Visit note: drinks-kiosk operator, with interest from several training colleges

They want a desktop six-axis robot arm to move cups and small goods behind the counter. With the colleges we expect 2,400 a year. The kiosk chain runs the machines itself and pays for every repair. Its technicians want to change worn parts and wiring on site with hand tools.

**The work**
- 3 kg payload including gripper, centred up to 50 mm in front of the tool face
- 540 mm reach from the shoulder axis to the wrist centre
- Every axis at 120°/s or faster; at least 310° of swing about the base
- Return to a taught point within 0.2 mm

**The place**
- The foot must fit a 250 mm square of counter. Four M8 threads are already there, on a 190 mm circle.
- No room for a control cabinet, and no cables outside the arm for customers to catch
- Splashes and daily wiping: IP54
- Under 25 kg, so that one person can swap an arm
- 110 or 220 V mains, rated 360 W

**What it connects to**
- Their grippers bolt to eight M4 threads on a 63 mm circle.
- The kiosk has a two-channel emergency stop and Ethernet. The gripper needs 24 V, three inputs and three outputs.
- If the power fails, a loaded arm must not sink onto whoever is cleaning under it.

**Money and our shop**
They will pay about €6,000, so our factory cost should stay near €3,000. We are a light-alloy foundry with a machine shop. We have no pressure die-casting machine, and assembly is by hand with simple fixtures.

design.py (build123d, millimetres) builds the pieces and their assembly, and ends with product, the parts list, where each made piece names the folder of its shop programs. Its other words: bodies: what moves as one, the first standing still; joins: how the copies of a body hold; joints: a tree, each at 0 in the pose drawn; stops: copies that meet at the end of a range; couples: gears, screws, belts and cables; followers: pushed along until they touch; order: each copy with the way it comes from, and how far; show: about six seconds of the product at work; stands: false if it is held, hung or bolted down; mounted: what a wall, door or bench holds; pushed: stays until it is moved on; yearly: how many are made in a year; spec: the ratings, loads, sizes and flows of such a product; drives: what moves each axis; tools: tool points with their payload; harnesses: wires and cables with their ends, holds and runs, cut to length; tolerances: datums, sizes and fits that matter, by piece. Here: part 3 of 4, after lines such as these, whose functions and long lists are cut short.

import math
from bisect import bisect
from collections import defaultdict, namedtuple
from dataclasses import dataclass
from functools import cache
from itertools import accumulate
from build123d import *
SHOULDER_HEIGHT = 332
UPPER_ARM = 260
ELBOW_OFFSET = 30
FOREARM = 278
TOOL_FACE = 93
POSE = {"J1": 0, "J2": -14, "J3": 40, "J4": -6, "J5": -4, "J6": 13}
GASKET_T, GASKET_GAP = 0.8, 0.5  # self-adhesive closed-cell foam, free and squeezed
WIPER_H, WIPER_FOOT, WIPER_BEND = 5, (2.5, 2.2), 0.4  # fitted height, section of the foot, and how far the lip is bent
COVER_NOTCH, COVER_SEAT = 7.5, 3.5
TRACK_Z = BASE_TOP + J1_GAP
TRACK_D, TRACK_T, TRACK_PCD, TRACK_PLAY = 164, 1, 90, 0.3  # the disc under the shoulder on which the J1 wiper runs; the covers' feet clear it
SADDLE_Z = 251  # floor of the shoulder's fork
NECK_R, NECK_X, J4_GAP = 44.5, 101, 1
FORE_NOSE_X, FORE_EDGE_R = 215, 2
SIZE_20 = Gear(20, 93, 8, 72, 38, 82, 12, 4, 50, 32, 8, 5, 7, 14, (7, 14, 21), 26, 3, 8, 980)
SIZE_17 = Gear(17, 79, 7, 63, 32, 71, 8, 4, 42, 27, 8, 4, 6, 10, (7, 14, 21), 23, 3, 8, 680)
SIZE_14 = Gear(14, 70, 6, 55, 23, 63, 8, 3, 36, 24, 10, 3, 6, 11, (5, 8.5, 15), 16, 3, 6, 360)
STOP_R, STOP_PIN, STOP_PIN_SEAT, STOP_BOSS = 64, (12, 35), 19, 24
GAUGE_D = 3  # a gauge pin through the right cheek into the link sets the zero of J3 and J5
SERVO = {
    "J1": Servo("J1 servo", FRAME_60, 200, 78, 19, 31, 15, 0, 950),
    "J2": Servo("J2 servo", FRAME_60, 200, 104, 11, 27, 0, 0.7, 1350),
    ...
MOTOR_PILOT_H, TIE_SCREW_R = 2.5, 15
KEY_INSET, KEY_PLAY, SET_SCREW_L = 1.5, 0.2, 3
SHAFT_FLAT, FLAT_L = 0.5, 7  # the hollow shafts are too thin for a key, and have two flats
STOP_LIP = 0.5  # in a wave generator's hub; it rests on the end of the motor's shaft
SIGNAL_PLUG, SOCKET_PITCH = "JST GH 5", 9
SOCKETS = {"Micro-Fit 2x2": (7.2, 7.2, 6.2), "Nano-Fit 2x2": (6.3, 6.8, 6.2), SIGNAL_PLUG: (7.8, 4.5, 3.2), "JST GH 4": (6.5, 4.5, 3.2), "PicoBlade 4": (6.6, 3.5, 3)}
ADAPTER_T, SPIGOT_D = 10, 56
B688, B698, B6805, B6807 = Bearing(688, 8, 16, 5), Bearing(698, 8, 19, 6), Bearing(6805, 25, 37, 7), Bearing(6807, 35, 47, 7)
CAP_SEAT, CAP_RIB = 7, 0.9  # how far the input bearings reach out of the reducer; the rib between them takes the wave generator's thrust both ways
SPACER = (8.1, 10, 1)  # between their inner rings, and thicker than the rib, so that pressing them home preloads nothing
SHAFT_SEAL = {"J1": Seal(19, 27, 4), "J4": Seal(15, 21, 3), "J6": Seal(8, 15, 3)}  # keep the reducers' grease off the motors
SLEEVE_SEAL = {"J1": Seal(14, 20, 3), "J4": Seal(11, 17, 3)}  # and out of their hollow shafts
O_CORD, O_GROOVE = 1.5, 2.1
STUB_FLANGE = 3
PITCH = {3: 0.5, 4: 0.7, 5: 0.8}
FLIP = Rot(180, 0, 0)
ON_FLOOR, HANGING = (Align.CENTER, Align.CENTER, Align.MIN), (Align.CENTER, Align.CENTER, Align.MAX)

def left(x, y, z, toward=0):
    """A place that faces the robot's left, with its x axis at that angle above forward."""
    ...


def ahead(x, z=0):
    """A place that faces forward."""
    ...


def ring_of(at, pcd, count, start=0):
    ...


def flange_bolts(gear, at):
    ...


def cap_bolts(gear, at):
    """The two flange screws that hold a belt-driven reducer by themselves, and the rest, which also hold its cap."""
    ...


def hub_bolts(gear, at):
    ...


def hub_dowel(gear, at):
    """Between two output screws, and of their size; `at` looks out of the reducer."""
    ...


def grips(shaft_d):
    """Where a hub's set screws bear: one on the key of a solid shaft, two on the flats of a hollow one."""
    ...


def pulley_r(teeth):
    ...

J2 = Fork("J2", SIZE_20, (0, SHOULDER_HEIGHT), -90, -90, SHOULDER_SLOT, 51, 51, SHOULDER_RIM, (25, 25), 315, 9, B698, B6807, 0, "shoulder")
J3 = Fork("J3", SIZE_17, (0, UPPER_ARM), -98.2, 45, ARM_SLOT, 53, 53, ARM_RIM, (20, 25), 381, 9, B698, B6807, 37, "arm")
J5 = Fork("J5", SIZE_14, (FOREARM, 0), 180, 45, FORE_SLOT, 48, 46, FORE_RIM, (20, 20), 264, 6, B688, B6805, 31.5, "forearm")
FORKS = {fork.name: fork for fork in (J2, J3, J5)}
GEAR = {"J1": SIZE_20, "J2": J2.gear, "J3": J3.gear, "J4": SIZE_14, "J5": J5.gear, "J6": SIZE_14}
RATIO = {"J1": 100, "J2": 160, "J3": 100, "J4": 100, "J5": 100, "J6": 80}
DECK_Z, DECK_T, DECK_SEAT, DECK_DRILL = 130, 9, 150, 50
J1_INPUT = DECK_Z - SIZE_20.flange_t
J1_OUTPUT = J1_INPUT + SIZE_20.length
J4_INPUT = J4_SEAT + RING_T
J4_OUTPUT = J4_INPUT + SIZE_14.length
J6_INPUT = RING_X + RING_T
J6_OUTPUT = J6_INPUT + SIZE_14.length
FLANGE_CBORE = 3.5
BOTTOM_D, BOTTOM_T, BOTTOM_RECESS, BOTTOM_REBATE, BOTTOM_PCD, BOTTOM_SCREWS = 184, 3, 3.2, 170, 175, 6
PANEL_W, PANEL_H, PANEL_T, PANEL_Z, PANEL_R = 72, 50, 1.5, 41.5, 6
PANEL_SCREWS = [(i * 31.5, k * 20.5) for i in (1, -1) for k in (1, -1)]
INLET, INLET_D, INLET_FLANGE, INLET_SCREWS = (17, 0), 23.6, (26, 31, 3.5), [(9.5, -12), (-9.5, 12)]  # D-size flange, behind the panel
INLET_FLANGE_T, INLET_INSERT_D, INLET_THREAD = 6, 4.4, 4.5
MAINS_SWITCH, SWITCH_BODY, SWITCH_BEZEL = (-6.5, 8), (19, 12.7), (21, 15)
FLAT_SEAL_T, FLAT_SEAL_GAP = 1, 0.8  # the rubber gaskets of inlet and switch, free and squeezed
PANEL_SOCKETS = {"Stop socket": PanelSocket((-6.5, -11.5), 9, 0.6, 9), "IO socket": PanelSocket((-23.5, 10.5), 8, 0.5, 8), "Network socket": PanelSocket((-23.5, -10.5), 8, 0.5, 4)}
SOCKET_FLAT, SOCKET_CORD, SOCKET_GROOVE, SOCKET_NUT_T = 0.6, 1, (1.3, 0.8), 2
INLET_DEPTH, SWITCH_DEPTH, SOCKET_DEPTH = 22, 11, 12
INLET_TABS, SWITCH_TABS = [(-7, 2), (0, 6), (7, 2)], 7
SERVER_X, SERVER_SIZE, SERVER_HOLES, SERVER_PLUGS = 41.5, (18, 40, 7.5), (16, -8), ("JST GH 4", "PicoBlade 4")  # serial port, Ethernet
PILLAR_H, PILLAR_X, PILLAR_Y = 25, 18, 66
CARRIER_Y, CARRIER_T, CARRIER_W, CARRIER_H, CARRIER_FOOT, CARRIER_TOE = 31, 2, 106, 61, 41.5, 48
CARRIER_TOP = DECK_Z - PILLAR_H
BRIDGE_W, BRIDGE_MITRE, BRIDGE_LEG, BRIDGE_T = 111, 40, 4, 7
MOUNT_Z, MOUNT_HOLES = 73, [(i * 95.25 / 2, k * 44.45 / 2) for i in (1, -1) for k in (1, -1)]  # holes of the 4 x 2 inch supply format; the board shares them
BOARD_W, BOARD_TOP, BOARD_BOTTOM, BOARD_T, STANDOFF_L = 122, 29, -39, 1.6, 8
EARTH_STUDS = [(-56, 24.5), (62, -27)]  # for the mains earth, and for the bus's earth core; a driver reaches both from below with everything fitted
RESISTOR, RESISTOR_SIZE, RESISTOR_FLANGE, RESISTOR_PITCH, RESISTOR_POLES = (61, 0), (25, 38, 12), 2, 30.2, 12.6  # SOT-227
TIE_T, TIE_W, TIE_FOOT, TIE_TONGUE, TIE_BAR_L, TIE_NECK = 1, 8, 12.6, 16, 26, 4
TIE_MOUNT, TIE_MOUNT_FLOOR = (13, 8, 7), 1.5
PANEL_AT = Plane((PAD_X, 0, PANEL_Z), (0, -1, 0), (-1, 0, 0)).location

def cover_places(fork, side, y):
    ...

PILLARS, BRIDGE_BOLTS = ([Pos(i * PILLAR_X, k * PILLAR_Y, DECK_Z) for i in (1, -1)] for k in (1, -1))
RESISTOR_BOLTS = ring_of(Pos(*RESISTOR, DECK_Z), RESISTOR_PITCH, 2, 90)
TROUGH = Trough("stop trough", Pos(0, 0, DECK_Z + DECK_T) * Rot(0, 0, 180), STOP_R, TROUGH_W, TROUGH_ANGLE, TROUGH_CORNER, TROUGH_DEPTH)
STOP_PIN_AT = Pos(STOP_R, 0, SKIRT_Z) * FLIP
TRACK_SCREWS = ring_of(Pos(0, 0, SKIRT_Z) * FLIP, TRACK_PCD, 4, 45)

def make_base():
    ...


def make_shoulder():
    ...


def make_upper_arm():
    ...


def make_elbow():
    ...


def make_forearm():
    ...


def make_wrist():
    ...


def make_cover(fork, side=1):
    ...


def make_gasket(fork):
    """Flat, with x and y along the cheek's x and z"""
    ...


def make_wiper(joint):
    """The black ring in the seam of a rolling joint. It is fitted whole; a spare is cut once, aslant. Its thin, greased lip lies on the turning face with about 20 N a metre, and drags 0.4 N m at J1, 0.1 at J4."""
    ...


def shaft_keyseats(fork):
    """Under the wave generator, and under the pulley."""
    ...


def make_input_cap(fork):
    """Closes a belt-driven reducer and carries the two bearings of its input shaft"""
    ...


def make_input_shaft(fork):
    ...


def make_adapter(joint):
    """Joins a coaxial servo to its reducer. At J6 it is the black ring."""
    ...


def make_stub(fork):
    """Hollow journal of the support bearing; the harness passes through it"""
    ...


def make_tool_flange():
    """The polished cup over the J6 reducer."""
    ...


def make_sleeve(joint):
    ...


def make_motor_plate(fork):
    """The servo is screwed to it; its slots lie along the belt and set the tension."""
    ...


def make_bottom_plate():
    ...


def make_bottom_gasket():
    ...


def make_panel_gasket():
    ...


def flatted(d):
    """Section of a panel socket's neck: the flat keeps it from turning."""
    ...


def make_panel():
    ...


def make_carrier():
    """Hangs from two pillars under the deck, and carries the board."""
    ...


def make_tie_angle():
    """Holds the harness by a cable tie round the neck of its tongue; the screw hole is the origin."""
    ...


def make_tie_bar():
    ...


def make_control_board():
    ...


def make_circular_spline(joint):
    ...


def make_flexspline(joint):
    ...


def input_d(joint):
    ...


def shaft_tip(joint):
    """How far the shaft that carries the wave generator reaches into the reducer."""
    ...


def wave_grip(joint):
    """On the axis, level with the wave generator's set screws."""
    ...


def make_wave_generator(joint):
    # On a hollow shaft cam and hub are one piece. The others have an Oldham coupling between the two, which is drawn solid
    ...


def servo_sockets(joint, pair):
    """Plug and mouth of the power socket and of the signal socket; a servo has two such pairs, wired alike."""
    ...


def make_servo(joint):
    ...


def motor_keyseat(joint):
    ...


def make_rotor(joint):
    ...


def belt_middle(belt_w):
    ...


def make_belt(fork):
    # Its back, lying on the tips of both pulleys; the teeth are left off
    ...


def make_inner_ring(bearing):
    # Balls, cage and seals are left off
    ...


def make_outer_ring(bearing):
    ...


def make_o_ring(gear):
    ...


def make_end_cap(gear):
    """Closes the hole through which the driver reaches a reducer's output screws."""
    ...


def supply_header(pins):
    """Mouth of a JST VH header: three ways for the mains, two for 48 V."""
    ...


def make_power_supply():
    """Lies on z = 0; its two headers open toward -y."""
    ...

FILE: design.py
def make_mains_inlet():
    """z = 0 is the panel's face. Its back is closed, and its two blind inserts stand proud of the flange and set the gasket's squeeze."""
    with BuildPart() as inlet:
        Cylinder(INLET_D / 2, INLET_DEPTH, align=HANGING)
        with BuildSketch(Plane.XY.offset(-PANEL_T - FLAT_SEAL_GAP)):
            RectangleRounded(*INLET_FLANGE)
        extrude(amount=-INLET_FLANGE_T)
        Hole(INLET_D / 2 - 1.6, INLET_DEPTH - 3)
        with Locations((0, 0, -PANEL_T)), Locations(*INLET_SCREWS):
            Cylinder(INLET_INSERT_D / 2, FLAT_SEAL_GAP, align=HANGING)
            Hole(1.5, FLAT_SEAL_GAP + INLET_THREAD)
        with Locations((0, 0, -INLET_DEPTH)), Locations(*INLET_TABS):
            Box(0.8, 4.8, 7, align=HANGING)
            Box(2, 4, INLET_DEPTH - 4, align=ON_FLOOR)
    return inlet.part


def make_inlet_gasket():
    with BuildPart() as gasket:
        with BuildSketch():
            RectangleRounded(*INLET_FLANGE)
            Circle(INLET_D / 2, mode=Mode.SUBTRACT)
            with Locations(*INLET_SCREWS):
                Circle(INLET_INSERT_D / 2, mode=Mode.SUBTRACT)
        extrude(amount=FLAT_SEAL_T / 2, both=True)
    return gasket.part


def make_mains_switch():
    """z = 0 is the panel's face; a barb at each end draws the bezel onto its gasket."""
    top = FLAT_SEAL_GAP + 2
    with BuildPart() as switch:
        with Locations((0, 0, top)):
            Box(*SWITCH_BEZEL, 2, align=HANGING)
            Box(*SWITCH_BODY, top + SWITCH_DEPTH, align=HANGING)
        with BuildSketch(Plane.XZ):
            Polygon((-8.3, top), (8.3, top), (8.3, top + 3), (-8.3, top + 1), align=None)
        extrude(amount=5, both=True)
        with BuildSketch(Plane.XZ), Locations((0, -PANEL_T - 0.02)):
            Trapezoid(SWITCH_BODY[0] + 1, 4, 82, rotation=180, align=(Align.CENTER, Align.MIN))
        extrude(amount=3, both=True)
        with Locations((0, 0, -SWITCH_DEPTH)), GridLocations(SWITCH_TABS, 0, 2, 1):
            Box(0.8, 4.8, 6, align=HANGING)
    return switch.part


def make_switch_gasket():
    with BuildPart() as gasket:
        Box(*SWITCH_BEZEL, FLAT_SEAL_T)
        Box(*SWITCH_BODY, FLAT_SEAL_T, mode=Mode.SUBTRACT)
    return gasket.part


def make_panel_socket(name):
    """Its flange stands on z = 0, over an O-ring."""
    socket, (width, depth) = PANEL_SOCKETS[name], SOCKET_GROOVE
    with BuildPart() as body:
        Cylinder(socket.d / 2 + 2, 3, align=ON_FLOOR)
        Hole(socket.d / 2 + width, depth)
        Cylinder(socket.d / 2, depth, align=ON_FLOOR)
        extrude(flatted(socket.d), SOCKET_DEPTH, dir=(0, 0, -1))
        with Locations((0, 0, 3)), PolarLocations(2, socket.poles):
            Hole(0.35, 7)
    return body.part


def make_socket_ring(d):
    with BuildPart() as ring:
        Torus((d + SOCKET_CORD) / 2, SOCKET_CORD / 2)
    return ring.part


def server_sockets():
    """Plug and mouth of both sockets, at the lower edge."""
    _, length, height = SERVER_SIZE
    return list(zip(SERVER_PLUGS, ring_of(Pos(0, -length / 2, (BOARD_T + height) / 2) * Rot(90, 0, 0), SOCKET_PITCH, 2)))


def make_network_server():
    width, length, height = SERVER_SIZE
    with BuildPart() as server:
        Box(width, length, BOARD_T, align=ON_FLOOR)
        with Locations((0, sum(SERVER_HOLES) / 2)):
            Box(width - 2, width - 2, height - 1, align=ON_FLOOR)
        with Locations((0, 3 - length / 2)):
            Box(width, 6, height, align=ON_FLOOR)
        for plug, mouth in server_sockets():
            with Locations(mouth):
                Box(*SOCKETS[plug], align=HANGING, mode=Mode.SUBTRACT)
        with Locations(*((0, v) for v in SERVER_HOLES)):
            Hole(1.6)
    return server.part


# ================================================================ where every copy goes, and in which order
FRAME = {"base": Rot(0, 0, -90)}
FRAME["shoulder"] = FRAME["base"] * Rot(0, 0, POSE["J1"])
FRAME["upper arm"] = FRAME["shoulder"] * Pos(0, 0, SHOULDER_HEIGHT) * Rot(0, POSE["J2"], 0)
FRAME["elbow"] = FRAME["upper arm"] * Pos(0, 0, UPPER_ARM) * Rot(0, POSE["J3"], 0)
FRAME["forearm"] = FRAME["elbow"] * Pos(0, 0, ELBOW_OFFSET) * Rot(POSE["J4"], 0, 0)
FRAME["wrist"] = FRAME["forearm"] * Pos(FOREARM, 0, 0) * Rot(0, POSE["J5"], 0)
FRAME["flange"] = FRAME["wrist"] * Rot(POSE["J6"], 0, 0)
LINKS = dict(zip(POSE, zip(FRAME, list(FRAME)[1:])))  # each joint's carrying and driven link

REDUCER_AT = {"J1": FRAME["base"] * Pos(0, 0, J1_INPUT), "J4": FRAME["elbow"] * ahead(J4_INPUT, ELBOW_OFFSET), "J6": FRAME["wrist"] * ahead(J6_INPUT)}
SERVO_AT = {joint: at * Pos(0, 0, -ADAPTER_T) for joint, at in REDUCER_AT.items()}
OUTPUT_AT = {"J1": FRAME["shoulder"] * Pos(0, 0, J1_OUTPUT), "J4": FRAME["forearm"] * ahead(J4_OUTPUT), "J6": FRAME["flange"] * ahead(J6_OUTPUT)}
for joint, fork in FORKS.items():
    REDUCER_AT[joint] = FRAME[LINKS[joint][0]] * fork.axis(fork.seat + fork.gear.flange_t) * FLIP
    SERVO_AT[joint] = FRAME[LINKS[joint][0]] * fork.motor(fork.motor_seat)
    OUTPUT_AT[joint] = FRAME[LINKS[joint][1]] * left(0, fork.output, 0) * FLIP

PLACES, BODIES, JOINS = defaultdict(list), defaultdict(list), []
TIES, PULLEYS = {}, {}  # the copy that holds the harness, with its place; each belt's two pulleys


def point(at, x=0, y=0, z=0):
    return [round(v, 3) for v in (at * Pos(x, y, z)).position]


def way(at, x=0, y=0, z=1):
    return [round(v, 6) for v in (at * Pos(x, y, z)).position - at.position]


def fit(piece, body, *places):
    """Notes copies of a piece on a body, and gives their names."""
    names = [f"{piece}-{len(PLACES[piece]) + k + 1}" for k in range(len(places))]
    PLACES[piece] += places
    BODIES[body] += names
    return names


def put(names, side, travel):
    """A step of the order: these copies come from the side to which that place looks."""
    return {"put": names, "from": way(side), "travel": travel}


def mount(piece, body, at, travel, side=Pos(), join=None):
    names = fit(piece, body, at)
    if join:
        JOINS.append([names[0], *join])
    return put(names, at * side, travel)


def screws(m, length, body, places):
    return put(fit(f"Screw M{m}x{length}", body, *places), places[0], length + 10)


def set_screws(body, at, shaft_d):
    """Of a hub on a shaft that lies along z of the place."""
    return [mount("Set screw", body, at * grip * Pos(0, 0, SET_SCREW_L), 12) for grip in grips(shaft_d)]


def key_in(seat, body, at):
    return mount(f"Key {seat.height}x{seat.width}", body, at * seat.at, 8)


def dowel(size, body, at, into):
    """Pressed in by half its length."""
    return mount("Dowel {}x{}".format(*size), body, at * Pos(0, 0, -size[1] / 2), size[1], join=[into, "press"])


def bearing_at(bearing, at, inner, outer):
    """Both rings; inner and outer are each a body and, if the ring is pressed, the copy that seats it."""
    names = fit(f"Bearing {bearing.code} inner", inner[0], at) + fit(f"Bearing {bearing.code} outer", outer[0], at)
    JOINS.extend([name, seat, "press"] for name, (_, seat) in zip(names, (inner, outer)) if seat)
    return names

def tie(key, piece, body, at, side=Pos()):
    step = mount(piece, body, at, 25, side)
    TIES[key] = step["put"][0], at
    return step


def servo_unit(joint):
    return fit(f"{joint} servo", LINKS[joint][0], SERVO_AT[joint]) + fit(f"{joint} rotor", f"{joint} rotor", SERVO_AT[joint])


def servo_screws(joint, length):
    frame = SERVO[joint].frame
    return screws(frame.m, length, LINKS[joint][0], ring_of(SERVO_AT[joint] * Pos(0, 0, -frame.flange_t) * FLIP, frame.pcd, 4, 45))


def reducer(joint):
    """On the bench it gets the dowel that clocks the driven link."""
    (link, driven), gear = LINKS[joint], GEAR[joint]
    unit = fit(f"{joint} circular spline", link, REDUCER_AT[joint]) + fit(f"{joint} flexspline", driven, OUTPUT_AT[joint] * Pos(0, 0, -gear.length))
    return {"group": f"{joint} reducer", "steps": [{"put": unit}, dowel((gear.hub_m, 2 * gear.hub_m), driven, hub_dowel(gear, OUTPUT_AT[joint]), unit[1])]}


def output_screws(joint):
    gear = GEAR[joint]
    return screws(gear.hub_m, {20: 16, 17: 12, 14: 10}[gear.size], LINKS[joint][1], hub_bolts(gear, OUTPUT_AT[joint] * Pos(0, 0, gear.hub_wall)))


def o_ring(joint):
    return mount(f"O ring {GEAR[joint].size}", LINKS[joint][0], REDUCER_AT[joint] * Pos(0, 0, (GEAR[joint].wave_z[0] - 1) / 2), 10)


def wave_generator(joint, body):
    return [mount(f"{joint} wave generator", body, REDUCER_AT[joint], 25), *set_screws(body, REDUCER_AT[joint] * wave_grip(joint), input_d(joint))]


def coaxial_drive(joint, adapter):
    """Built on the bench: seal and servo on the adapter, wave generator on the shaft, the reducer over both."""
    (link, driven), at, servo, rotor = LINKS[joint], REDUCER_AT[joint], SERVO[joint], f"{joint} rotor"
    rear, seal_z = SERVO_AT[joint] * Pos(0, 0, -servo.length) * FLIP, GEAR[joint].wave_z[0] - 1 - SHAFT_SEAL[joint].width
    steps = [{"put": fit(adapter, link, at)}, o_ring(joint), mount(f"{joint} shaft seal", link, at * Pos(0, 0, seal_z), 10, join=[f"{adapter}-1", "press"]),
             put(servo_unit(joint), at * FLIP, 45), servo_screws(joint, 14 if joint == "J1" else 12)]
    if servo.bore:
        steps += [*wave_generator(joint, rotor), mount(f"{joint} sleeve seal", rotor, at * Pos(0, 0, shaft_tip(joint) + STOP_LIP), 10, join=[f"{joint} wave generator-1", "press"]),
                  reducer(joint), put([f"@{joint} reducer"], at, 40), mount(f"{joint} bush", link, rear * FLIP, 15, FLIP, [f"{joint} servo-1", "glue"]),
                  mount(f"{joint} sleeve", driven, OUTPUT_AT[joint], 140, join=[f"{joint} flexspline-1", "glue"]),
                  tie(f"before {joint}", "Tie angle", link, rear * Pos(-TIE_SCREW_R, 0)), screws(3, 6, link, [rear * Pos(-TIE_SCREW_R, 0, TIE_T)])]
        if joint == "J4":
            steps += [tie("after J3", "Tie angle", link, rear * Pos(TIE_SCREW_R, 0)), screws(3, 6, link, [rear * Pos(TIE_SCREW_R, 0, TIE_T)])]
    else:
        steps += [key_in(motor_keyseat(joint), rotor, SERVO_AT[joint]), *wave_generator(joint, rotor), reducer(joint), put([f"@{joint} reducer"], at, 40),
                  tie("after J5", "Tie mount", link, rear * Pos(-TIE_SCREW_R, 0)), screws(3, 6, link, [rear * Pos(-TIE_SCREW_R, 0, TIE_MOUNT_FLOOR)])]
    return {"group": f"{joint} drive", "steps": steps}


def guide(joint):
    driven = LINKS[joint][1]
    return mount(f"{joint} guide", driven, OUTPUT_AT[joint], 110, join=[f"{driven.capitalize()}-1", "press"])


def fork_joint(fork, shaft, stub):
    """With the driven link between the cheeks: the reducer from the left, held by two screws while the link is screwed to it;
    then the input shaft from the left, and bearing and hollow stub from the right."""
    joint, gear, at, small = fork.name, fork.gear, REDUCER_AT[fork.name], fork is J5
    link, driven = LINKS[joint]
    frame, turning, width = FRAME[link], f"{joint} input", fork.input_bearing.width
    [spindle], [cap] = fit(shaft, turning, at), fit(f"Input cap {gear.size}", link, at)
    inboard, outboard = (put(bearing_at(fork.input_bearing, at * Pos(0, 0, z - CAP_SEAT), (turning, spindle), (link, None)), at * FLIP, 35) for z in (width + SPACER[2], 0))
    [journal], bolts = fit(stub, link, frame * fork.axis(-fork.seat)), [frame * p for p in fork.stub_bolts(fork.seat + STUB_FLANGE)]
    steps = [
        reducer(joint), put([f"@{joint} reducer"], at * FLIP, 60), screws(gear.m, 12 if small else 14, link, cap_bolts(gear, at * FLIP)[0]), output_screws(joint),
        {"group": f"{joint} input", "steps": [
            {"put": [spindle]}, inboard, mount("Bearing spacer", turning, at * Pos(0, 0, width - CAP_SEAT), 35, FLIP), put([cap], at * FLIP, 35), outboard, o_ring(joint),
            *(key_in(seat, turning, at) for seat in shaft_keyseats(fork)), *wave_generator(joint, turning)]},
        put([f"@{joint} input"], at * FLIP, 45),
        screws(gear.m, {20: 18, 17: 16, 14: 14}[gear.size], link, cap_bolts(gear, at * Pos(0, 0, -gear.cap_t) * FLIP)[1]),
        put(bearing_at(fork.idle_bearing, frame * fork.axis(-fork.hub), (link, None), (driven, f"{driven.capitalize()}-1")), at, 40),
        put([journal], at, 40), tie(f"before {joint}", "Tie bar", link, bolts[0]),
        screws(3, 8 if small else 10, link, [bolts[0] * Pos(0, 0, TIE_T), *bolts[1:]]),
    ]
    if fork.gauge_r:
        steps.append(mount("Gauge plug", link, frame * fork.gauge(fork.seat), 20, join=[f"{link.capitalize()}-1", "press"]))
    return steps


def belt_drive(fork):
    """The servo goes in on its plate, and slides in the plate's slots until the belt is taut."""
    joint, frame, link = fork.name, fork.frame, LINKS[fork.name][0]
    level, washer = fork.seat + fork.gear.flange_t + CAP_SEAT, {3: 0.5, 4: 0.8}[frame.m]
    wheels = []
    for kind, body, at, bore in zip(("motor", "reducer"), ("rotor", "input"), (fork.motor(level), fork.axis(level)), (SERVO[joint].shaft_d, input_d(joint))):
        at = FRAME[link] * at
        wheels.append([mount(f"{joint} {kind} pulley", f"{joint} {body}", at, 20), *set_screws(f"{joint} {body}", at * Pos(0, 0, belt_middle(fork.belt_w)), bore)])
    PULLEYS[joint] = [steps[0]["put"][0] for steps in wheels]
    bolts, foot = [FRAME[link] * p for p in fork.plate_bolts(fork.motor_seat + frame.plate_t)], FRAME[link] * fork.tie_foot(fork.motor_seat + TIE_T)
    return [
        tie(f"beside {joint}", "Tie angle", link, foot, FLIP), screws(3, 6, link, [foot * FLIP]),
        {"group": f"{joint} motor", "steps": [{"put": fit(f"Motor plate {frame.side}", link, SERVO_AT[joint])}, put(servo_unit(joint), SERVO_AT[joint] * FLIP, 40),
                                              servo_screws(joint, frame.flange_t + frame.plate_t), key_in(motor_keyseat(joint), f"{joint} rotor", SERVO_AT[joint]), *wheels[0]]},
        put([f"@{joint} motor"], SERVO_AT[joint], 130), put(fit(f"Washer M{frame.m}", link, *bolts), bolts[0], 30),
        screws(frame.m, 4 + 2 * frame.m, link, [p * Pos(0, 0, washer) for p in bolts]), *wheels[1],
        {"put": fit(f"{joint} belt", link, FRAME[link] * fork.axis(level + belt_middle(fork.belt_w))), "in_place": "threaded"},
    ]


def covers(fork, left_cover, right_cover, turn):
    """Each gasket is stuck to its cover on the bench, over the four spigots."""
    link, steps = LINKS[fork.name][0], []
    for side, hand, piece, at in ((1, "left", left_cover, Pos()), (-1, "right", right_cover, turn)):
        outward, group = FRAME[link] * Rot(-90 * side, 0, 0), f"{hand} {fork.cover} cover"
        cover = fit(piece, link, FRAME[link] * at)
        gasket = fit(f"{link.capitalize()} gasket", link, FRAME[link] * Pos(0, side * (fork.rim + GASKET_GAP / 2) + GASKET_T / 2, 0) * Rot(90, 0, 0))
        JOINS.append([*gasket, *cover, "glue"])
        steps += [{"group": group, "steps": [{"put": cover}, put(gasket, outward * FLIP, 20)]}, put([f"@{group}"], outward, 40),
                  screws(3, 10, link, [FRAME[link] * p for p in cover_places(fork, side, fork.rim + COVER_SEAT)])]
    return steps


PANEL = FRAME["base"] * PANEL_AT
SWITCH_AT = PANEL * Pos(*MAINS_SWITCH) * Rot(0, 0, 90)
INLET_AT = PANEL * Pos(*INLET)
BRIDGE_AT = FRAME["base"] * Rot(0, 0, 180)
BOARD_WALL, SUPPLY_AT = (at * left(0, CARRIER_Y + wall, MOUNT_Z, 180) for at, wall in ((FRAME["base"], CARRIER_T), (BRIDGE_AT, BRIDGE_LEG)))
BOARD_AT = BOARD_WALL * Pos(0, 0, STANDOFF_L - CARRIER_T)
SERVER_AT = BOARD_WALL * Pos(SERVER_X, 0, -STANDOFF_L) * Rot(0, 180, 0)
EARTH_AT, BOND_AT, RESISTOR_AT = (FRAME["base"] * Pos(x, y, DECK_Z) * FLIP for x, y in (*EARTH_STUDS, RESISTOR))
RESISTOR_TERMINALS = [RESISTOR_AT * Pos(side * RESISTOR_POLES / 2, 0, RESISTOR_SIZE[2]) for side in (1, -1)]


def connector_panel():
    """Each unit is tight in itself, plugged or open, and has its own seal against the panel."""
    steps = [{"put": fit("Connector panel", "base", PANEL * Pos(0, 0, -PANEL_T))}]
    for name, socket in PANEL_SOCKETS.items():
        at = PANEL * Pos(*socket.at)
        steps += [{"group": name, "steps": [{"put": fit(name, "base", at)}, mount(f"Socket O ring {socket.d}", "base", at * Pos(0, 0, SOCKET_GROOVE[1] / 2), 20, FLIP)]},
                  put([f"@{name}"], at, 20), mount(f"Socket nut M{socket.d}", "base", at * Pos(0, 0, -PANEL_T) * FLIP, 20)]
    return {"group": "panel", "steps": [
        *steps,
        {"group": "inlet", "steps": [{"put": fit("Mains inlet", "base", INLET_AT)}, mount("Inlet gasket", "base", INLET_AT * Pos(0, 0, -PANEL_T - FLAT_SEAL_GAP / 2), 10)]},
        put(["@inlet"], INLET_AT * FLIP, 20), screws(3, 6, "base", [INLET_AT * Pos(*hole) for hole in INLET_SCREWS]),
        {"group": "switch", "steps": [{"put": fit("Mains switch", "base", SWITCH_AT)}, mount("Bezel gasket", "base", SWITCH_AT * Pos(0, 0, FLAT_SEAL_GAP / 2), 25, FLIP)]},
        put(["@switch"], SWITCH_AT, 40)]}


def electrics():
    """The ring terminals go on with their screws first, while the base is still empty."""
    below, holes = FRAME["base"] * FLIP, [Pos(*hole) for hole in MOUNT_HOLES]
    carrier = fit("Carrier", "base", FRAME["base"] * Rot(0, 0, -90) * Pos(-CARRIER_Y, 0, CARRIER_TOP) * FLIP)
    standoffs = fit("Standoff", "base", *(BOARD_WALL * Pos(0, 0, -CARRIER_T) * hole for hole in holes))
    posts = fit("Standoff", "base", *(SERVER_AT * Pos(0, v, -STANDOFF_L) for v in SERVER_HOLES))
    JOINS.extend([name, *carrier, "press"] for name in standoffs + posts)
    JOINS.append(["Mains switch-1", "Connector panel-1", "snap"])
    return [
        put(fit("Pillar", "base", *(FRAME["base"] * p * FLIP for p in PILLARS)), below, 20),
        put(fit("Earth lock washer", "base", EARTH_AT, BOND_AT), below, 20), put(fit("Earth stud", "base", *(at * Pos(0, 0, 0.8) for at in (EARTH_AT, BOND_AT))), below, 20),
        mount("Braking resistor", "base", RESISTOR_AT, 20), screws(4, 10, "base", [FRAME["base"] * p * FLIP * Pos(0, 0, RESISTOR_FLANGE) for p in RESISTOR_BOLTS]),
        screws(4, 6, "base", RESISTOR_TERMINALS),
        {"group": "controller", "steps": [{"put": carrier}, put(standoffs, BOARD_WALL * FLIP, 15), put(posts, BOARD_WALL, 15),
                                          mount("Control board", "base", BOARD_AT, 20), screws(3, 6, "base", [BOARD_AT * Pos(0, 0, BOARD_T) * hole for hole in holes]),
                                          mount("Network server", "base", SERVER_AT, 20), screws(3, 6, "base", [SERVER_AT * Pos(0, v, BOARD_T) for v in SERVER_HOLES])]},
        {"group": "supply", "steps": [{"put": fit("Heat bridge", "base", BRIDGE_AT)}, mount("Power supply", "base", SUPPLY_AT, 45),
                                      screws(3, 8, "base", [SUPPLY_AT * Pos(0, 0, -BRIDGE_LEG) * hole * FLIP for hole in holes])]},
        put(["@controller"], below, 120), screws(4, 8, "base", [FRAME["base"] * p * FLIP * Pos(0, 0, PILLAR_H + CARRIER_T) for p in PILLARS]),
        put(["@supply"], below, 140), screws(4, 14, "base", [FRAME["base"] * p * FLIP * Pos(0, 0, BRIDGE_T) for p in BRIDGE_BOLTS]),
        connector_panel(),
        mount("Panel gasket", "base", PANEL * Pos(0, 0, -PANEL_T - (GASKET_T + GASKET_GAP) / 2), 20, join=["Base-1", "glue"]),
        put(["@panel"], PANEL, 50), screws(3, 6, "base", [PANEL * Pos(*hole) for hole in PANEL_SCREWS]),
    ]


ORDER = [
    {"put": fit("Base", "base", FRAME["base"])},
    coaxial_drive("J1", "J1 adapter"), put(["@J1 drive"], FLIP, 170),
    screws(4, 25, "base", flange_bolts(SIZE_20, SERVO_AT["J1"] * FLIP)),
    mount("J1 wiper", "base", FRAME["base"] * Pos(0, 0, TRACK_Z - WIPER_H), 20, join=["Base-1", "glue"]),
    mount("Stop block", "stop block", FRAME["base"] * TROUGH.at, 40),
    {"group": "shoulder", "steps": [
        {"put": fit("Shoulder", "shoulder", FRAME["shoulder"])},
        mount("Stop pin", "shoulder", FRAME["shoulder"] * STOP_PIN_AT * Pos(0, 0, -STOP_PIN_SEAT), 30, join=["Shoulder-1", "press"]),
        mount("Wiper track", "shoulder", FRAME["shoulder"] * Pos(0, 0, TRACK_Z), 25, FLIP, ["Shoulder-1", "glue"]),
        screws(3, 6, "shoulder", [FRAME["shoulder"] * p * Pos(0, 0, TRACK_T) for p in TRACK_SCREWS])]},
    put(["@shoulder"], FRAME["shoulder"], 40), output_screws("J1"), guide("J1"),
    mount("Saddle plug", "shoulder", FRAME["shoulder"] * Pos(0, 0, SADDLE_Z - 0.8), 15, join=["Shoulder-1", "press"]),
    mount("Upper arm", "upper arm", FRAME["upper arm"], 140), *fork_joint(J2, "Input shaft", "Hollow stub"), *belt_drive(J2),
    put(fit("Elbow", "elbow", FRAME["elbow"]), FRAME["upper arm"], 140), *fork_joint(J3, "Input shaft", "Hollow stub"), *belt_drive(J3),
    coaxial_drive("J4", "J4 adapter"), put(["@J4 drive"], REDUCER_AT["J4"], 120),
    screws(3, 20, "elbow", flange_bolts(SIZE_14, REDUCER_AT["J4"] * Pos(0, 0, SIZE_14.flange_t))),
    mount("J4 wiper", "elbow", FRAME["elbow"] * ahead(NECK_X + J4_GAP - WIPER_H, ELBOW_OFFSET), 30, join=["Elbow-1", "glue"]),
    mount("Forearm", "forearm", FRAME["forearm"], 40, ahead(0)), output_screws("J4"), guide("J4"),
    mount("End cap", "forearm", FRAME["forearm"] * ahead(FORE_NOSE_X - 1.8), 15, join=["Forearm-1", "press"]),
    put(fit("Wrist", "wrist", FRAME["wrist"]), OUTPUT_AT["J4"], 110), *fork_joint(J5, "Wrist input shaft", "Wrist stub"), *belt_drive(J5),
    coaxial_drive("J6", "Black ring"), put(["@J6 drive"], REDUCER_AT["J6"], 90),
    screws(3, 20, "wrist", flange_bolts(SIZE_14, REDUCER_AT["J6"] * Pos(0, 0, SIZE_14.flange_t))),
    mount("Tool flange", "flange", OUTPUT_AT["J6"], 40),
    screws(3, 8, "flange", hub_bolts(SIZE_14, FRAME["flange"] * ahead(TOOL_FACE - FLANGE_CBORE))),
    *electrics(),
    mount("Bottom gasket", "base", FRAME["base"] * Pos(0, 0, BOTTOM_RECESS + (GASKET_T + GASKET_GAP) / 2) * FLIP, 20, join=["Base-1", "glue"]),
    mount("Bottom plate", "base", FRAME["base"] * Pos(0, 0, BOTTOM_RECESS) * FLIP, 20),
    put(fit("Countersunk screw", "base", *ring_of(FRAME["base"] * Pos(0, 0, BOTTOM_RECESS - BOTTOM_T) * FLIP, BOTTOM_PCD, BOTTOM_SCREWS)), FLIP, 20),
    *covers(J2, "Shoulder cover", "Shoulder cover", Rot(0, 0, 180)),
    *covers(J3, "Left arm cover", "Right arm cover", Pos()),
    *covers(J5, "Forearm cover", "Forearm cover", FLIP),
]


# ================================================================ wiring
# Rails
#   L, N   110 or 220 V, 3.3 or 1.6 A   inlet -> rocker switch in the live core -> supply, which has a T5A fuse in each line; up to there the wires have the cord's section
#   PE                    inlet -> its own stud under the deck; a second stud -> board J1 -> a core of the bus -> every servo's case; the supply is bonded through its heat bridge
#   +48V   48 V, 6.3 A    supply -> board J1 -> slow fuse F1, 8 A; the supply's own current limit guards the wires and plugs of the bus
#   VM     48 V, 5.2 A    +48V -> soft-start switch Q1 -> stop relays K1 and K2 in series -> blocking diodes -> the servos' power stages
#   VL     48 V, 1.1 A    +48V -> fuse F2, 2 A -> the servos' logic and encoders, and the board's 24 V and 3.3 V converters
#   STO_A, STO_B   24 V   one through each stop relay to every servo. Without either, its power stage gives no torque and shorts the windings, and its brake output opens.
#   BRAKE  24 V, 0.6 A    from stop relay K1, or once that has dropped from a release button -> the brake coils of J2 and J3 -> each servo's brake output
# The stop is of category 1: the drives ramp to rest in 0.2 s and set their brakes; the relays drop by themselves 0.3 to 0.9 s after the button.
# While a release button is held, it feeds BRAKE and the processor closes that axis's brake output: the arm can be moved by hand against its shorted windings.
# The motors' ratings add up to 650 W, but they are never drawn together: the planner stretches the ramps so that the arm takes no more than
# the supply's 300 W, or 450 W for 3 s. Lowering 3 kg from full reach feeds back about 100 W, and stopping that move 215 W; the braking resistor takes 270 W at 52 V.
# Loads: each servo holds its own driver, encoder and, at J2 and J3, the brake with its output. The servos of J1 and J6 terminate the CAN bus.
#   J1 servo         board J3 and J9, harnesses "Power J1" and "Signal J1"
#   J2 to J6 servos  board J2 and J8, then from servo to servo, harnesses "Bus J2" to "Bus J6"
#   braking resistor fuse F3 and chopper Q2, board J7, harness "Motor supply"; it is screwed to the deck
#   stop, reset and two brake release buttons   outside, on the 9-pole socket, harness "Stop"; the stop button has a contact for each relay
#   gripper, valves and sensors  outside, on the 8-pole M8 socket, harness "IO": 24 V, three inputs and three outputs
#   network          D-coded M8 socket, harness "Ethernet" to the server on the carrier, harness "Network" to the processor's serial port
# Each bus crosses one joint along its axis as loose fine-stranded PTFE wires in a braid, between two ties that are closed with the joint at mid-travel.
# Its plugs pass the sleeves one after the other, so that it is fitted and changed as a tested part. The twist of the CAN pair inside the braid is left off
BUS_SIZE = {"J1": ("AWG18", 4.9), "J2": ("AWG18", 5.2), "J3": ("AWG20", 5.2), "J4": ("AWG20", 3.7), "J5": ("AWG20", 2.5), "J6": ("AWG20", 1.2)}  # amps: the ratings of the servos beyond, or all of VM
POWER_CONTACT = {"amps": 6.5}  # Micro-Fit and Nano-Fit on AWG20 or thicker, with two of four contacts loaded
BRAKE_AMPS = {"J2": 0.6, "J3": 0.25}
STOP_NETS = ("LOOP_A", "STOP_A", "STOP_B", "GND", "ARMED", "START", "IDLE_A", "FREE_J2", "FREE_J3")
IO_NETS = ("+24V_IO", "GND", "IN1", "IN2", "IN3", "OUT1", "OUT2", "OUT3")
LEAD_COLOURS = ("white", "brown", "green", "yellow", "grey", "pink", "blue", "red", "black")
BUNDLE_R = TIE_SCREW_R - TIE_FOOT


def end(copy, by, at, **more):
    return {"on": copy, "by": by, "at": point(at), "out": way(at), "row": way(at, 1, 0, 0), **more}


def board_end(ref, **more):
    return {"board": "Control board-1", "ref": ref, **more}


def servo_ends(joint, pair, **more):
    return [end(f"{joint} servo-1", plug, SERVO_AT[joint] * mouth, keyed="both pairs of sockets of a servo are wired alike", **more) for plug, mouth in servo_sockets(joint, pair)]


def tab(copy, at, x, y, depth):
    return end(copy, "spade 4.8", at * Pos(x, y, -depth) * FLIP)


def supply_end(pins):
    return end("Power supply-1", f"JST VH {pins}", SUPPLY_AT * supply_header(pins))


def ring_end(copy, at, after):
    # The ring lies under the screw's head; its thickness is left off
    return {"on": copy, "by": "ring M4", "at": point(at), "out": way(at, 0, 1, 0), "row": way(at), "after": after}


def tied(key):
    copy, at = TIES[key]
    if "bar" in copy:
        return {"tie": copy, "at": point(at, TIE_BAR_L - TIE_NECK, 0, TIE_T + BUNDLE_R), "along": way(at, 1, 0, 0)}
    if "mount" in copy:
        return {"tie": copy, "at": point(at, z=TIE_MOUNT[2] + 1), "along": way(at, 0, 1, 0), "after": copy}
    return {"tie": copy, "at": point(at, TIE_SCREW_R, 0, TIE_TONGUE - TIE_NECK), "along": way(at), "after": copy}


def via(link, *points):
    return [point(FRAME[link], *p) for p in points]


def bus_ends(plug, source, sink):
    rating = POWER_CONTACT if plug == "power" else {}
    return {f"{plug} out": source | rating, f"{plug} in": sink | rating}


def bus_wires(joint, plug):
    size, amps = BUS_SIZE[joint]
    cores = {"power": [("VM", size, "red", amps), ("GND", size, "black", amps + 0.3), ("PE", size, "green-yellow", 0), ("VL", "AWG24", "orange", 0.3)],
             "signal": [("STO_A", "AWG26", "yellow", 0.05), ("STO_B", "AWG26", "grey", 0.05), ("CANH", "AWG26", "white", 0), ("CANL", "AWG26", "blue", 0)]}
    if joint in BRAKE_AMPS:
        cores["signal"].append(("BRAKE", "AWG26", "violet", BRAKE_AMPS[joint]))
    return [[net, f"{plug} out.{pin}", f"{plug} in.{pin}", f"{gauge} PTFE flex {colour}", round(load, 2)] for pin, (net, gauge, colour, load) in enumerate(cores[plug], 1)]


def bus(joint, after, source, sink, tail, crossing, head):
    """The wires that reach this joint's servo. Tail and head lie outside the ties: the free lengths to the power plug and to the signal plug, and their way."""
    ties, ends, runs, wires = (crossing[0], crossing[-1]), {}, [{"via": crossing, "cover": "braid"}], []
    for k, plug in enumerate(("power", "signal")):
        ends |= bus_ends(plug, source[k], sink[k])
        runs += [{"via": run, "cover": "twisted"} for run in ([f"{plug} out", tail[k], *tail[2], ties[0]], [ties[1], head[k], *head[2], f"{plug} in"])]
        wires += bus_wires(joint, plug)
    return {"name": f"Bus {joint}", "after": after, "ends": ends, "holds": {key: tied(key) for key in ties}, "runs": runs, "wires": wires}


def j1_lead(plug, ref, sink, *run):
    return {"name": f"{plug.capitalize()} J1", "after": "@controller", "ends": bus_ends(plug, board_end(ref, keyed=ALIKE), sink),
            "runs": [{"via": [f"{plug} out", *run, f"{plug} in"], "cover": "twisted"}], "wires": bus_wires("J1", plug)}


def socket_end(name):
    return end(f"{name} socket-1", "lead", PANEL * Pos(*PANEL_SOCKETS[f"{name} socket"].at, -SOCKET_DEPTH) * FLIP, pitch=0.9)


def panel_lead(name, ref, nets, *run):
    return {"name": name, "after": "@panel", "ends": {"board": board_end(ref), "socket": socket_end(name)}, "runs": [{"via": ["board", *run, "socket"], "cover": "twisted"}],
            "wires": [[net, f"board.{pin}", f"socket.{pin}", f"AWG26 PTFE {colour}", 0.75] for pin, (net, colour) in enumerate(zip(nets, LEAD_COLOURS), 1)]}


LIVE, EARTH, NEUTRAL = (tab("Mains inlet-1", INLET_AT, x, y, INLET_DEPTH) for x, y in INLET_TABS)
SERIAL, ETHERNET = (end("Network server-1", plug, SERVER_AT * mouth) for plug, mouth in server_sockets())
SWITCH_IN, SWITCH_OUT = (tab("Mains switch-1", SWITCH_AT, side * SWITCH_TABS / 2, 0, SWITCH_DEPTH) for side in (-1, 1))
J1_POWER, J1_SIGNAL = servo_ends("J1", 0)
ALIKE = "the board's sockets for the arm and for the J1 servo are wired alike"
J4_BENCH, J6_BENCH = "J4 sleeve-1", TIES["after J5"][0]  # these drives go in with their leads plugged and tied, and drawn out through the stub
HARNESSES = [
    j1_lead("power", "J3", J1_POWER, 45, *via("base", (3, 32, 12))),
    j1_lead("signal", "J9", J1_SIGNAL, 45, *via("base", (-7, 31, 16))),
    bus("J2", TIES["beside J2"][0], [board_end(ref, after="@controller", keyed=ALIKE) for ref in ("J2", "J8")], servo_ends("J2", 0, after="@J2 motor"),
        (70, 75, via("base", (16, 34, 10), (6, 10, 9))),
        ["before J1", 250, *via("shoulder", (0, 0, 100), (0, 0, 172), (9, 0, 180), (28, 0, 178.5), (39, -6, 190), (38, -22, 206)), "beside J2"],
        (70, 75, via("shoulder", (35, -58, 206), (22, -69, 201), (8, -71, 195)))),
    bus("J3", TIES["beside J3"][0], servo_ends("J2", 1), servo_ends("J3", 1, after="@J3 motor"),
        (65, 70, via("shoulder", (0, -73, 243), (0, -62, 266))),
        ["before J2", 215, *via("shoulder", (0, -70, 312), (0, -62, 331), (0, -36, 332)), *via("upper arm", (-6, -14, 16), (-32, -14, 68)), "beside J3"],
        (65, 65, via("upper arm", (-39, -62, 85), (-27, -73, 89)))),
    bus("J4", "@J4 drive", servo_ends("J3", 0), servo_ends("J4", 0, after=J4_BENCH),
        (115, 110, via("upper arm", (-27, -73, 130), (-14, -62, 180))),
        ["before J3", 140, *via("upper arm", (-3, -72, 240), (0, -64, 259), (0, -36, 260)), "after J3"],
        (55, 65, via("elbow", (-2, 11, 5), (-10, 13, 20)))),
    bus("J5", TIES["beside J5"][0], servo_ends("J4", 1, after=J4_BENCH), servo_ends("J5", 1, after="@J5 motor"),
        (50, 55, via("elbow", (-8, -15, 30), (-15, -7, 30))),
        ["before J4", 180, *via("forearm", (60, 0, 0), (126, 0, 0), (142, -11, 9)), "beside J5"],
        (60, 60, via("forearm", (155, -49, 10), (163, -50, -4)))),
    bus("J6", "@J6 drive", servo_ends("J5", 0), servo_ends("J6", 0, after=J6_BENCH),
        (70, 75, via("forearm", (188, -48, 9), (205, -56, 4))),
        ["before J5", 125, *via("forearm", (260, -66, 0), (277, -56, 0)), *via("wrist", (-1, -40, 1), (-7, -28, 6), (-17, -19, 13)), "after J5"],
        (42, 45, via("wrist", (-28, 14, 14), (-33, 14, 4)))),
    {"name": "Motor supply", "after": "@supply",
     "ends": {"supply": supply_end(2), "board": board_end("J1"), "chopper": board_end("J7"), "stud": ring_end("Base-1", BOND_AT, "Earth lock washer-2"),
              **{f"pole {k}": ring_end("Braking resistor-1", at * Rot(0, 0, 180), "Braking resistor-1") for k, at in enumerate(RESISTOR_TERMINALS, 1)}},
     "holds": {"edge": {"tie": "Carrier-1", "at": point(FRAME["base"], CARRIER_W / 2 + 2.5, CARRIER_Y, MOUNT_Z), "along": [0, 0, 1]}},
     "runs": [{"via": ["supply", 125, *via("base", (40, -30, 18), (38, 28, 13)), "board"], "cover": "twisted"},
              ["board", 90, *via("base", (42, 42, 13), (53, 31, 30)), "edge", 110, *via("base", (62, 0, 96), (62, -36, 108)), "stud"],
              {"via": ["chopper", 85, *via("base", (60, 38, 14), (60, 28, 34)), "edge"], "cover": "twisted"}, ["edge", 60, "pole 1"], ["edge", 55, "pole 2"]],
     "wires": [["+48V_IN", "supply.1", "board.1", "AWG18 red", 6.3], ["GND", "supply.2", "board.2", "AWG18 black", 6.3], ["PE", "stud.1", "board.3", "AWG18 green-yellow"],
               ["VM_DUMP", "chopper.1", "pole 1.1", "AWG18 PTFE orange", 5.2], ["DUMP", "chopper.2", "pole 2.1", "AWG18 PTFE violet", 5.2]]},
    {"name": "Live link", "after": "@switch", "ends": {"inlet": LIVE, "switch": SWITCH_IN}, "runs": [["inlet", 50, *via("base", (-40, -2, 45)), "switch"]],
     "wires": [["L", "inlet.1", "switch.1", "0.75 mm2 brown 600 V", 3.3]]},
    {"name": "Mains", "after": "@panel", "ends": {"switch": {**SWITCH_OUT, "after": "@switch"}, "inlet": NEUTRAL, "supply": supply_end(3)},
     "runs": [["switch", 105, *via("base", (-42, 0, 56), (-36, -20, 34), (-37, -38, 24)), "supply"], ["inlet", 57, *via("base", (-45, -26, 34), (-42, -38, 26)), "supply"]],
     "wires": [["L switched", "switch.1", "supply.3", "0.75 mm2 brown 600 V", 3.3], ["N", "inlet.1", "supply.1", "0.75 mm2 blue 600 V", 3.3]]},
    {"name": "Earth", "after": "@panel", "ends": {"inlet": EARTH, "stud": ring_end("Base-1", EARTH_AT, "Earth lock washer-1")},
     "runs": [["inlet", 125, *via("base", (-45, -16, 62), (-56, -6, 112)), "stud"]], "wires": [["PE", "inlet.1", "stud.1", "0.75 mm2 green-yellow"]]},
    {"name": "Network", "after": "Network server-1", "ends": {"board": board_end("J4"), "port": SERIAL},
     "runs": [["board", 65, *via("base", (-29, 32, 19), (-37, 21, 32)), "port"]],
     "wires": [[net, f"board.{pin}", f"port.{pin}", f"AWG26 PTFE {colour}", 0.15] for pin, (net, colour) in enumerate((("+3V3", "red"), ("GND", "black"), ("TX", "white"), ("RX", "green")), 1)]},
    {"name": "Ethernet", "after": "@panel", "ends": {"server": ETHERNET, "socket": socket_end("Network")},
     "runs": [{"via": ["server", 45, *via("base", (-52, 20, 30)), "socket"], "cover": "twisted"}],
     "wires": [[net, f"server.{k}", f"socket.{pin}", f"AWG26 PTFE {colour}", 0]
               for k, (net, pin, colour) in enumerate((("TD+", 1, "yellow"), ("TD-", 3, "orange"), ("RD+", 2, "white"), ("RD-", 4, "blue")), 1)]},
    panel_lead("Stop", "J5", STOP_NETS, 80, *via("base", (-40, 30, 16), (-52, 10, 24))),
    panel_lead("IO", "J10", IO_NETS, 70, *via("base", (-53, 36, 21), (-57, 28, 34), (-60, 25, 48))),
]

# ================================================================ parts list
WHITE = "#f1ecf0 gloss paint"


def made(folder, material, finish):
    return {"folder": folder, "material": material, "finish": finish}


def bought(name, material, finish, grams, threads=()):
    return {"bought": name, "material": material, "finish": finish, "grams": round(grams, 1), "threads": list(threads)}


def thread(m, at, length, male=False, pitch=None):
    """From that place, against its z."""
    return {"male": male, "d": m, "pitch": pitch or PITCH[m], "from": point(at), "to": point(at, z=-length)}


def hub_threads(shaft_d, at, outside_r):
    wall = outside_r - grips(shaft_d)[0].position.X
    return [thread(3, at * grip * Pos(0, 0, wall), wall - SHAFT_FLAT) for grip in grips(shaft_d)]


def drive_pieces(joint):
    gear, servo = GEAR[joint], SERVO[joint]
    cam = (f"rigid one-piece wave generator, bored {input_d(joint)} H6 with a {SLEEVE_SEAL[joint].outside} mm seal seat" if servo.bore
           else f"wave generator with Oldham coupling, input bore {input_d(joint)}")
    gearing = f"{'high-torque ' * (gear is not SIZE_14)}strain wave reducer, size {gear.size}, {RATIO[joint]}:1, cup type with crossed-roller output bearing and lip seal, {cam}"
    motor = (f"integrated servo motor 48 V {servo.watts} W 3000 rpm (4000 at peak), {servo.frame.side} mm frame, CAN drive with two-channel safe torque off and dynamic braking "
             "at rated torque, batteryless multi-turn absolute encoder" + f", spring-applied brake {servo.brake} N m with a feed pin of its own" * bool(servo.brake)
             + (f", {servo.bore} mm hollow shaft, ground true to 0.01" if servo.bore else ", keyed shaft"))
    rear = ring_of(Pos(0, 0, -servo.length) * FLIP, 2 * TIE_SCREW_R, 2)
    return {
        f"{joint} circular spline": bought(gearing, "steel", "steel", 0.7 * gear.grams),
        f"{joint} flexspline": bought(gearing, "steel", "steel", 0.19 * gear.grams, (thread(gear.hub_m, p, gear.length - gear.cup_z - 1) for p in hub_bolts(gear, Pos(0, 0, gear.length)))),
        f"{joint} wave generator": bought(gearing, "steel", "blackened steel", 0.11 * gear.grams, hub_threads(input_d(joint), wave_grip(joint), input_d(joint) / 2 + 4.5)),
        f"{joint} servo": bought(motor, "aluminium", "black paint", 0.78 * servo.grams, (thread(3, p, 7) for p in rear)),
        f"{joint} rotor": bought(motor, "steel", "steel", 0.22 * servo.grams),
    }


PULLEY_SIZES = {f"{joint} {kind} pulley": (teeth, bore, fork.belt_w, kind == "motor")
                for joint, fork in FORKS.items() for kind, teeth, bore in zip(("motor", "reducer"), fork.teeth, (SERVO[joint].shaft_d, input_d(joint)))}
PIECES = {
    **{name: made(name.lower().replace(" ", "_"), "aluminium A356", WHITE)
       for name in ("Base", "Shoulder", "Upper arm", "Elbow", "Forearm", "Wrist", "Shoulder cover", "Left arm cover", "Right arm cover", "Forearm cover")},
    **{name: made(name.lower().replace(" ", "_"), "foam", "#d9d3d8 rubber") for name in ("Shoulder gasket", "Upper arm gasket", "Forearm gasket", "Bottom gasket", "Panel gasket")},
    **{name: made(name.lower().replace(" ", "_"), "aluminium 6061-T6", "aluminium") for name in ("J1 adapter", "J4 adapter", "Input cap 20", "Input cap 17", "Input cap 14")},
    "J1 wiper": made("j1_wiper", "rubber NBR", "black rubber"),
    "J4 wiper": made("j4_wiper", "rubber NBR", "black rubber"),
    "Wiper track": made("wiper_track", "aluminium 5052-H32", "black anodised aluminium"),
    "Stop block": made("stop_block", "rubber NBR", "black rubber"),
    "Black ring": made("black_ring", "aluminium 6061-T6", "black anodised aluminium"),
    "Tool flange": made("tool_flange", "stainless steel 303", "polished stainless steel"),
    "Input shaft": made("input_shaft", "alloy steel 42CrMo4", "steel"),
    "Wrist input shaft": made("wrist_input_shaft", "alloy steel 42CrMo4", "steel"),
    "Hollow stub": made("hollow_stub", "aluminium 7075-T6", "grey anodised aluminium"),
    "Wrist stub": made("wrist_stub", "aluminium 7075-T6", "grey anodised aluminium"),
    "J1 sleeve": made("j1_sleeve", "stainless steel 304", "stainless steel"),
    "J4 sleeve": made("j4_sleeve", "stainless steel 304", "stainless steel"),
    "J1 bush": made("j1_bush", "brass C360", "brass"),
    "J4 bush": made("j4_bush", "brass C360", "brass"),
    "J1 guide": made("j1_guide", "acetal (POM)", "white plastic"),
    "J4 guide": made("j4_guide", "acetal (POM)", "white plastic"),
    "Motor plate 60": made("motor_plate_60", "mild steel S235", "zinc steel"),
    "Motor plate 40": made("motor_plate_40", "mild steel S235", "zinc steel"),

    "Bottom plate": made("bottom_plate", "aluminium 5052-H32", "aluminium"),
    "Connector panel": made("connector_panel", "aluminium 5052-H32", WHITE),
    "Carrier": made("carrier", "aluminium 5052-H32", "aluminium"),
    "Heat bridge": made("heat_bridge", "aluminium 6063-T6", "aluminium"),
    "Tie angle": made("tie_angle", "galvanised steel DX51D", "zinc steel"),
    "Tie bar": made("tie_bar", "galvanised steel DX51D", "zinc steel"),
    "Control board": made("control_board", "FR4", "green plastic"),
    **{name: piece for joint in POSE for name, piece in drive_pieces(joint).items()},
    **{name: bought(f"timing pulley HTD 3M, {teeth} teeth, {'flanged' if flanged else 'plain'}, for a {width} mm belt, bore {bore} with keyway", "aluminium", "aluminium", teeth * width / 20,
                    hub_threads(bore, Pos(0, 0, belt_middle(width)), pulley_r(teeth))) for name, (teeth, bore, width, flanged) in PULLEY_SIZES.items()},
    **{f"{joint} belt": bought(f"timing belt HTD {fork.belt}-3M-{fork.belt_w}, glass cord", "rubber CR", "black rubber", fork.belt * fork.belt_w / 400) for joint, fork in FORKS.items()},
    **{f"Bearing {bearing.code} {ring}": {"bought": "sealed ball bearing {}-2RS {}x{}x{}".format(*bearing), "material": "steel", "finish": "steel"}
       for bearing in (B688, B698, B6805) for ring in ("inner", "outer")},
    "Bearing 6807 inner": bought("sealed ball bearing 6807-2RS 35x47x7", "steel", "steel", 10),
    "Bearing 6807 outer": bought("sealed ball bearing 6807-2RS 35x47x7", "steel", "steel", 19),
    **{f"O ring {gear.size}": {"bought": f"ORING {gear.hub_d - 2}x{O_CORD}"} for gear in (SIZE_20, SIZE_17, SIZE_14)},
    **{name: {"bought": name.replace("Screw", "ISO4762") + " 12.9 zinc flake", "finish": "zinc flake steel"} for name in PLACES if name.startswith("Screw")},
    "Countersunk screw": {"bought": "ISO10642 M3x8"},
    "Set screw": {"bought": f"ISO4026 M3x{SET_SCREW_L}"},
    "Washer M3": {"bought": "ISO7089 M3"},
    "Washer M4": {"bought": "ISO7089 M4"},
    **{name: {"bought": name.replace("Dowel", "ISO2338")} for name in PLACES if name.startswith("Dowel")},
    "Stop pin": {"bought": "ISO2338 {}x{}".format(*STOP_PIN)},
    **{f"Key {side}x{length}": bought(f"parallel key DIN 6885 A {side} x {side} x {length}", "steel", "steel", side * side * length / 140) for side, length in ((2, 6), (2, 8), (4, 8))},
    **{f"{joint} {kind} seal": bought("radial shaft seal {} x {} x {}, light lip without spring".format(*seal), "rubber NBR", "black rubber", seal.outside * seal.width / 50)
       for kind, seals in (("shaft", SHAFT_SEAL), ("sleeve", SLEEVE_SEAL)) for joint, seal in seals.items()},
    "Bearing spacer": bought("ground spacer ring 8 x 10 x 1", "steel", "steel", 0.2),
    "Gauge plug": bought(f"push-in plug for a {GAUGE_D} mm hole", "rubber NBR", "black rubber", 0.1),
    "Tie mount": bought("screw-on cable tie mount, M3", "PA6", "white plastic", 0.5),
    "Earth lock washer": bought("toothed lock washer DIN 6798 A 4.3", "steel", "zinc steel", 0.2),
    "Earth stud": {"bought": "ISO4762 M4x8", "finish": "zinc steel"},
    "Standoff": {"bought": f"STANDOFF M3x{STANDOFF_L}"},
    "Pillar": bought(f"hexagon spacer M4 x {PILLAR_H}, male-female", "brass", "brass", 8, [thread(4, Pos(), 8, True), thread(4, Pos(0, 0, PILLAR_H), 10)]),
    "Saddle plug": bought("end cap seal 42 x 5", "rubber NBR", "#f1ecf0 plastic", 6),
    "End cap": bought("end cap seal 32 x 5", "rubber NBR", "#f1ecf0 plastic", 4),
    "Power supply": bought("enclosed power supply 4 x 2 inch with T5A fuses and mains filter, 100 to 240 V AC in, 48 V 6.3 A 300 W out, 150 % for 3 s, conduction cooled", "aluminium", "aluminium", 260,
                           (thread(3, Pos(*hole) * FLIP, 6) for hole in MOUNT_HOLES)),
    "Braking resistor": bought("thick-film power resistor 10 ohm, SOT-227, for 200 W on a heat sink", "PPS-GF40", "black plastic", 30,
                               (thread(4, p, 8) for p in ring_of(Pos(0, 0, RESISTOR_SIZE[2]), RESISTOR_POLES, 2))),
    "Mains inlet": bought("locking mains inlet, 3-pole, D-size flange, potted contacts, IP65 plugged or open, 250 V 16 A", "PA6 V0", "black plastic", 20,
                          (thread(3, Pos(*hole, -PANEL_T), FLAT_SEAL_GAP + INLET_THREAD) for hole in INLET_SCREWS)),
    "Inlet gasket": bought("flat gasket for a D-size flange", "rubber EPDM", "black rubber", 0.4),
    "Mains switch": bought("sealed snap-in rocker switch 19 x 13, IP65, 250 V 10 A", "PA6 V0", "black plastic", 5),
    "Bezel gasket": bought("flat gasket for a 21 x 15 bezel", "rubber EPDM", "black rubber", 0.1),
    "Network server": bought("Ethernet-to-serial server module with magnetics, 3.3 V", "FR4", "green plastic", 8),
    **{name: bought(f"{kind}, 30 V 1.5 A, potted with leads, IP67 plugged or open", "brass", "nickel", 6, [thread(socket.d, Pos(), SOCKET_DEPTH, True, socket.pitch)])
       for (name, socket), kind in zip(PANEL_SOCKETS.items(), ("push-pull 9-pole panel socket, size 0", "M8 8-pole panel socket", "M8 4-pole panel socket, D-coded"))},
    **{f"Socket nut M{d}": bought(f"panel nut M{d} x {pitch}", "brass", "nickel", 0.6, [thread(d, Pos(0, 0, SOCKET_NUT_T), SOCKET_NUT_T, pitch=pitch)]) for _, d, pitch, _ in PANEL_SOCKETS.values()},
    **{f"Socket O ring {socket.d}": {"bought": f"ORING {socket.d}x{SOCKET_CORD}"} for socket in PANEL_SOCKETS.values()},
}


def copies(piece, part):
    return [place * part for place in PLACES[piece]]


if __name__ == "__main__":
    assembly = Compound(children=[
        *copies("Base", make_base()),  # Base
        *copies("Shoulder", make_shoulder()),  # Shoulder
        *copies("Upper arm", make_upper_arm()),  # Upper arm
        *copies("Elbow", make_elbow()),  # Elbow
        *copies("Forearm", make_forearm()),  # Forearm
        *copies("Wrist", make_wrist()),  # Wrist
        *copies("Black ring", make_adapter("J6")),  # Black ring
        *copies("Tool flange", make_tool_flange()),  # Tool flange
        *copies("Shoulder cover", make_cover(J2)),  # Shoulder cover
        *copies("Left arm cover", make_cover(J3)),  # Left arm cover
        *copies("Right arm cover", make_cover(J3, side=-1)),  # Right arm cover
        *copies("Forearm cover", make_cover(J5)),  # Forearm cover
        *copies("Shoulder gasket", make_gasket(J2)),  # Shoulder gasket
        *copies("Upper arm gasket", make_gasket(J3)),  # Upper arm gasket
        *copies("Forearm gasket", make_gasket(J5)),  # Forearm gasket
        *copies("Bottom gasket", make_bottom_gasket()),  # Bottom gasket
        *copies("Panel gasket", make_panel_gasket()),  # Panel gasket
        *copies("J1 wiper", make_wiper("J1")),  # J1 wiper
        *copies("J1 adapter", make_adapter("J1")),  # J1 adapter
        *copies("J1 sleeve", make_sleeve("J1")),  # J1 sleeve
        *copies("J4 wiper", make_wiper("J4")),  # J4 wiper
        *copies("J4 adapter", make_adapter("J4")),  # J4 adapter
        *copies("J4 sleeve", make_sleeve("J4")),  # J4 sleeve
        *copies("Input cap 20", make_input_cap(J2)),  # Input cap 20
        *copies("Input cap 17", make_input_cap(J3)),  # Input cap 17
        *copies("Input cap 14", make_input_cap(J5)),  # Input cap 14
        *copies("Input shaft", make_input_shaft(J2)),  # Input shaft
        *copies("Wrist input shaft", make_input_shaft(J5)),  # Wrist input shaft
        *copies("Hollow stub", make_stub(J2)),  # Hollow stub
        *copies("Wrist stub", make_stub(J5)),  # Wrist stub
        *copies("Motor plate 60", make_motor_plate(J2)),  # Motor plate 60
        *copies("Motor plate 40", make_motor_plate(J3)),  # Motor plate 40
        *copies("Bottom plate", make_bottom_plate()),  # Bottom plate
        *copies("Connector panel", make_panel()),  # Connector panel
        *copies("Carrier", make_carrier()),  # Carrier
        *copies("Tie angle", make_tie_angle()),  # Tie angle
        *copies("Tie bar", make_tie_bar()),  # Tie bar
        *copies("Control board", make_control_board()),  # Control board
        *copies("J1 servo", make_servo("J1")),  # J1 servo
        *copies("J1 rotor", make_rotor("J1")),  # J1 rotor
        *copies("J1 circular spline", make_circular_spline("J1")),  # J1 circular spline
        *copies("J1 flexspline", make_flexspline("J1")),  # J1 flexspline
        *copies("J1 wave generator", make_wave_generator("J1")),  # J1 wave generator
        *copies("J2 servo", make_servo("J2")),  # J2 servo
        *copies("J2 rotor", make_rotor("J2")),  # J2 rotor
        *copies("J2 circular spline", make_circular_spline("J2")),  # J2 circular spline
        *copies("J2 flexspline", make_flexspline("J2")),  # J2 flexspline
        *copies("J2 wave generator", make_wave_generator("J2")),  # J2 wave generator
        *copies("J3 servo", make_servo("J3")),  # J3 servo
        *copies("J3 rotor", make_rotor("J3")),  # J3 rotor
        *copies("J3 circular spline", make_circular_spline("J3")),  # J3 circular spline
        *copies("J3 flexspline", make_flexspline("J3")),  # J3 flexspline
        *copies("J3 wave generator", make_wave_generator("J3")),  # J3 wave generator
        *copies("J4 servo", make_servo("J4")),  # J4 servo
        *copies("J4 rotor", make_rotor("J4")),  # J4 rotor
        *copies("J4 circular spline", make_circular_spline("J4")),  # J4 circular spline
        *copies("J4 flexspline", make_flexspline("J4")),  # J4 flexspline
        *copies("J4 wave generator", make_wave_generator("J4")),  # J4 wave generator
        *copies("J5 servo", make_servo("J5")),  # J5 servo
        *copies("J5 rotor", make_rotor("J5")),  # J5 rotor
        *copies("J5 circular spline", make_circular_spline("J5")),  # J5 circular spline
        *copies("J5 flexspline", make_flexspline("J5")),  # J5 flexspline
        *copies("J5 wave generator", make_wave_generator("J5")),  # J5 wave generator
        *copies("J6 servo", make_servo("J6")),  # J6 servo
        *copies("J6 rotor", make_rotor("J6")),  # J6 rotor
        *copies("J6 circular spline", make_circular_spline("J6")),  # J6 circular spline
        *copies("J6 flexspline", make_flexspline("J6")),  # J6 flexspline
        *copies("J6 wave generator", make_wave_generator("J6")),  # J6 wave generator
        *copies("J2 belt", make_belt(J2)),  # J2 belt
        *copies("J3 belt", make_belt(J3)),  # J3 belt
        *copies("J5 belt", make_belt(J5)),  # J5 belt
        *copies("Bearing 688 inner", make_inner_ring(B688)),  # Bearing 688 inner
        *copies("Bearing 688 outer", make_outer_ring(B688)),  # Bearing 688 outer
        *copies("Bearing 698 inner", make_inner_ring(B698)),  # Bearing 698 inner
        *copies("Bearing 698 outer", make_outer_ring(B698)),  # Bearing 698 outer
        *copies("Bearing 6805 inner", make_inner_ring(B6805)),  # Bearing 6805 inner
        *copies("Bearing 6805 outer", make_outer_ring(B6805)),  # Bearing 6805 outer
        *copies("Bearing 6807 inner", make_inner_ring(B6807)),  # Bearing 6807 inner
        *copies("Bearing 6807 outer", make_outer_ring(B6807)),  # Bearing 6807 outer
        *copies("O ring 20", make_o_ring(SIZE_20)),  # O ring 20
        *copies("O ring 17", make_o_ring(SIZE_17)),  # O ring 17
        *copies("O ring 14", make_o_ring(SIZE_14)),  # O ring 14
        *copies("Saddle plug", make_end_cap(SIZE_20)),  # Saddle plug
        *copies("End cap", make_end_cap(SIZE_14)),  # End cap
        *copies("Power supply", make_power_supply()),  # Power supply
        *copies("Mains inlet", make_mains_inlet()),  # Mains inlet
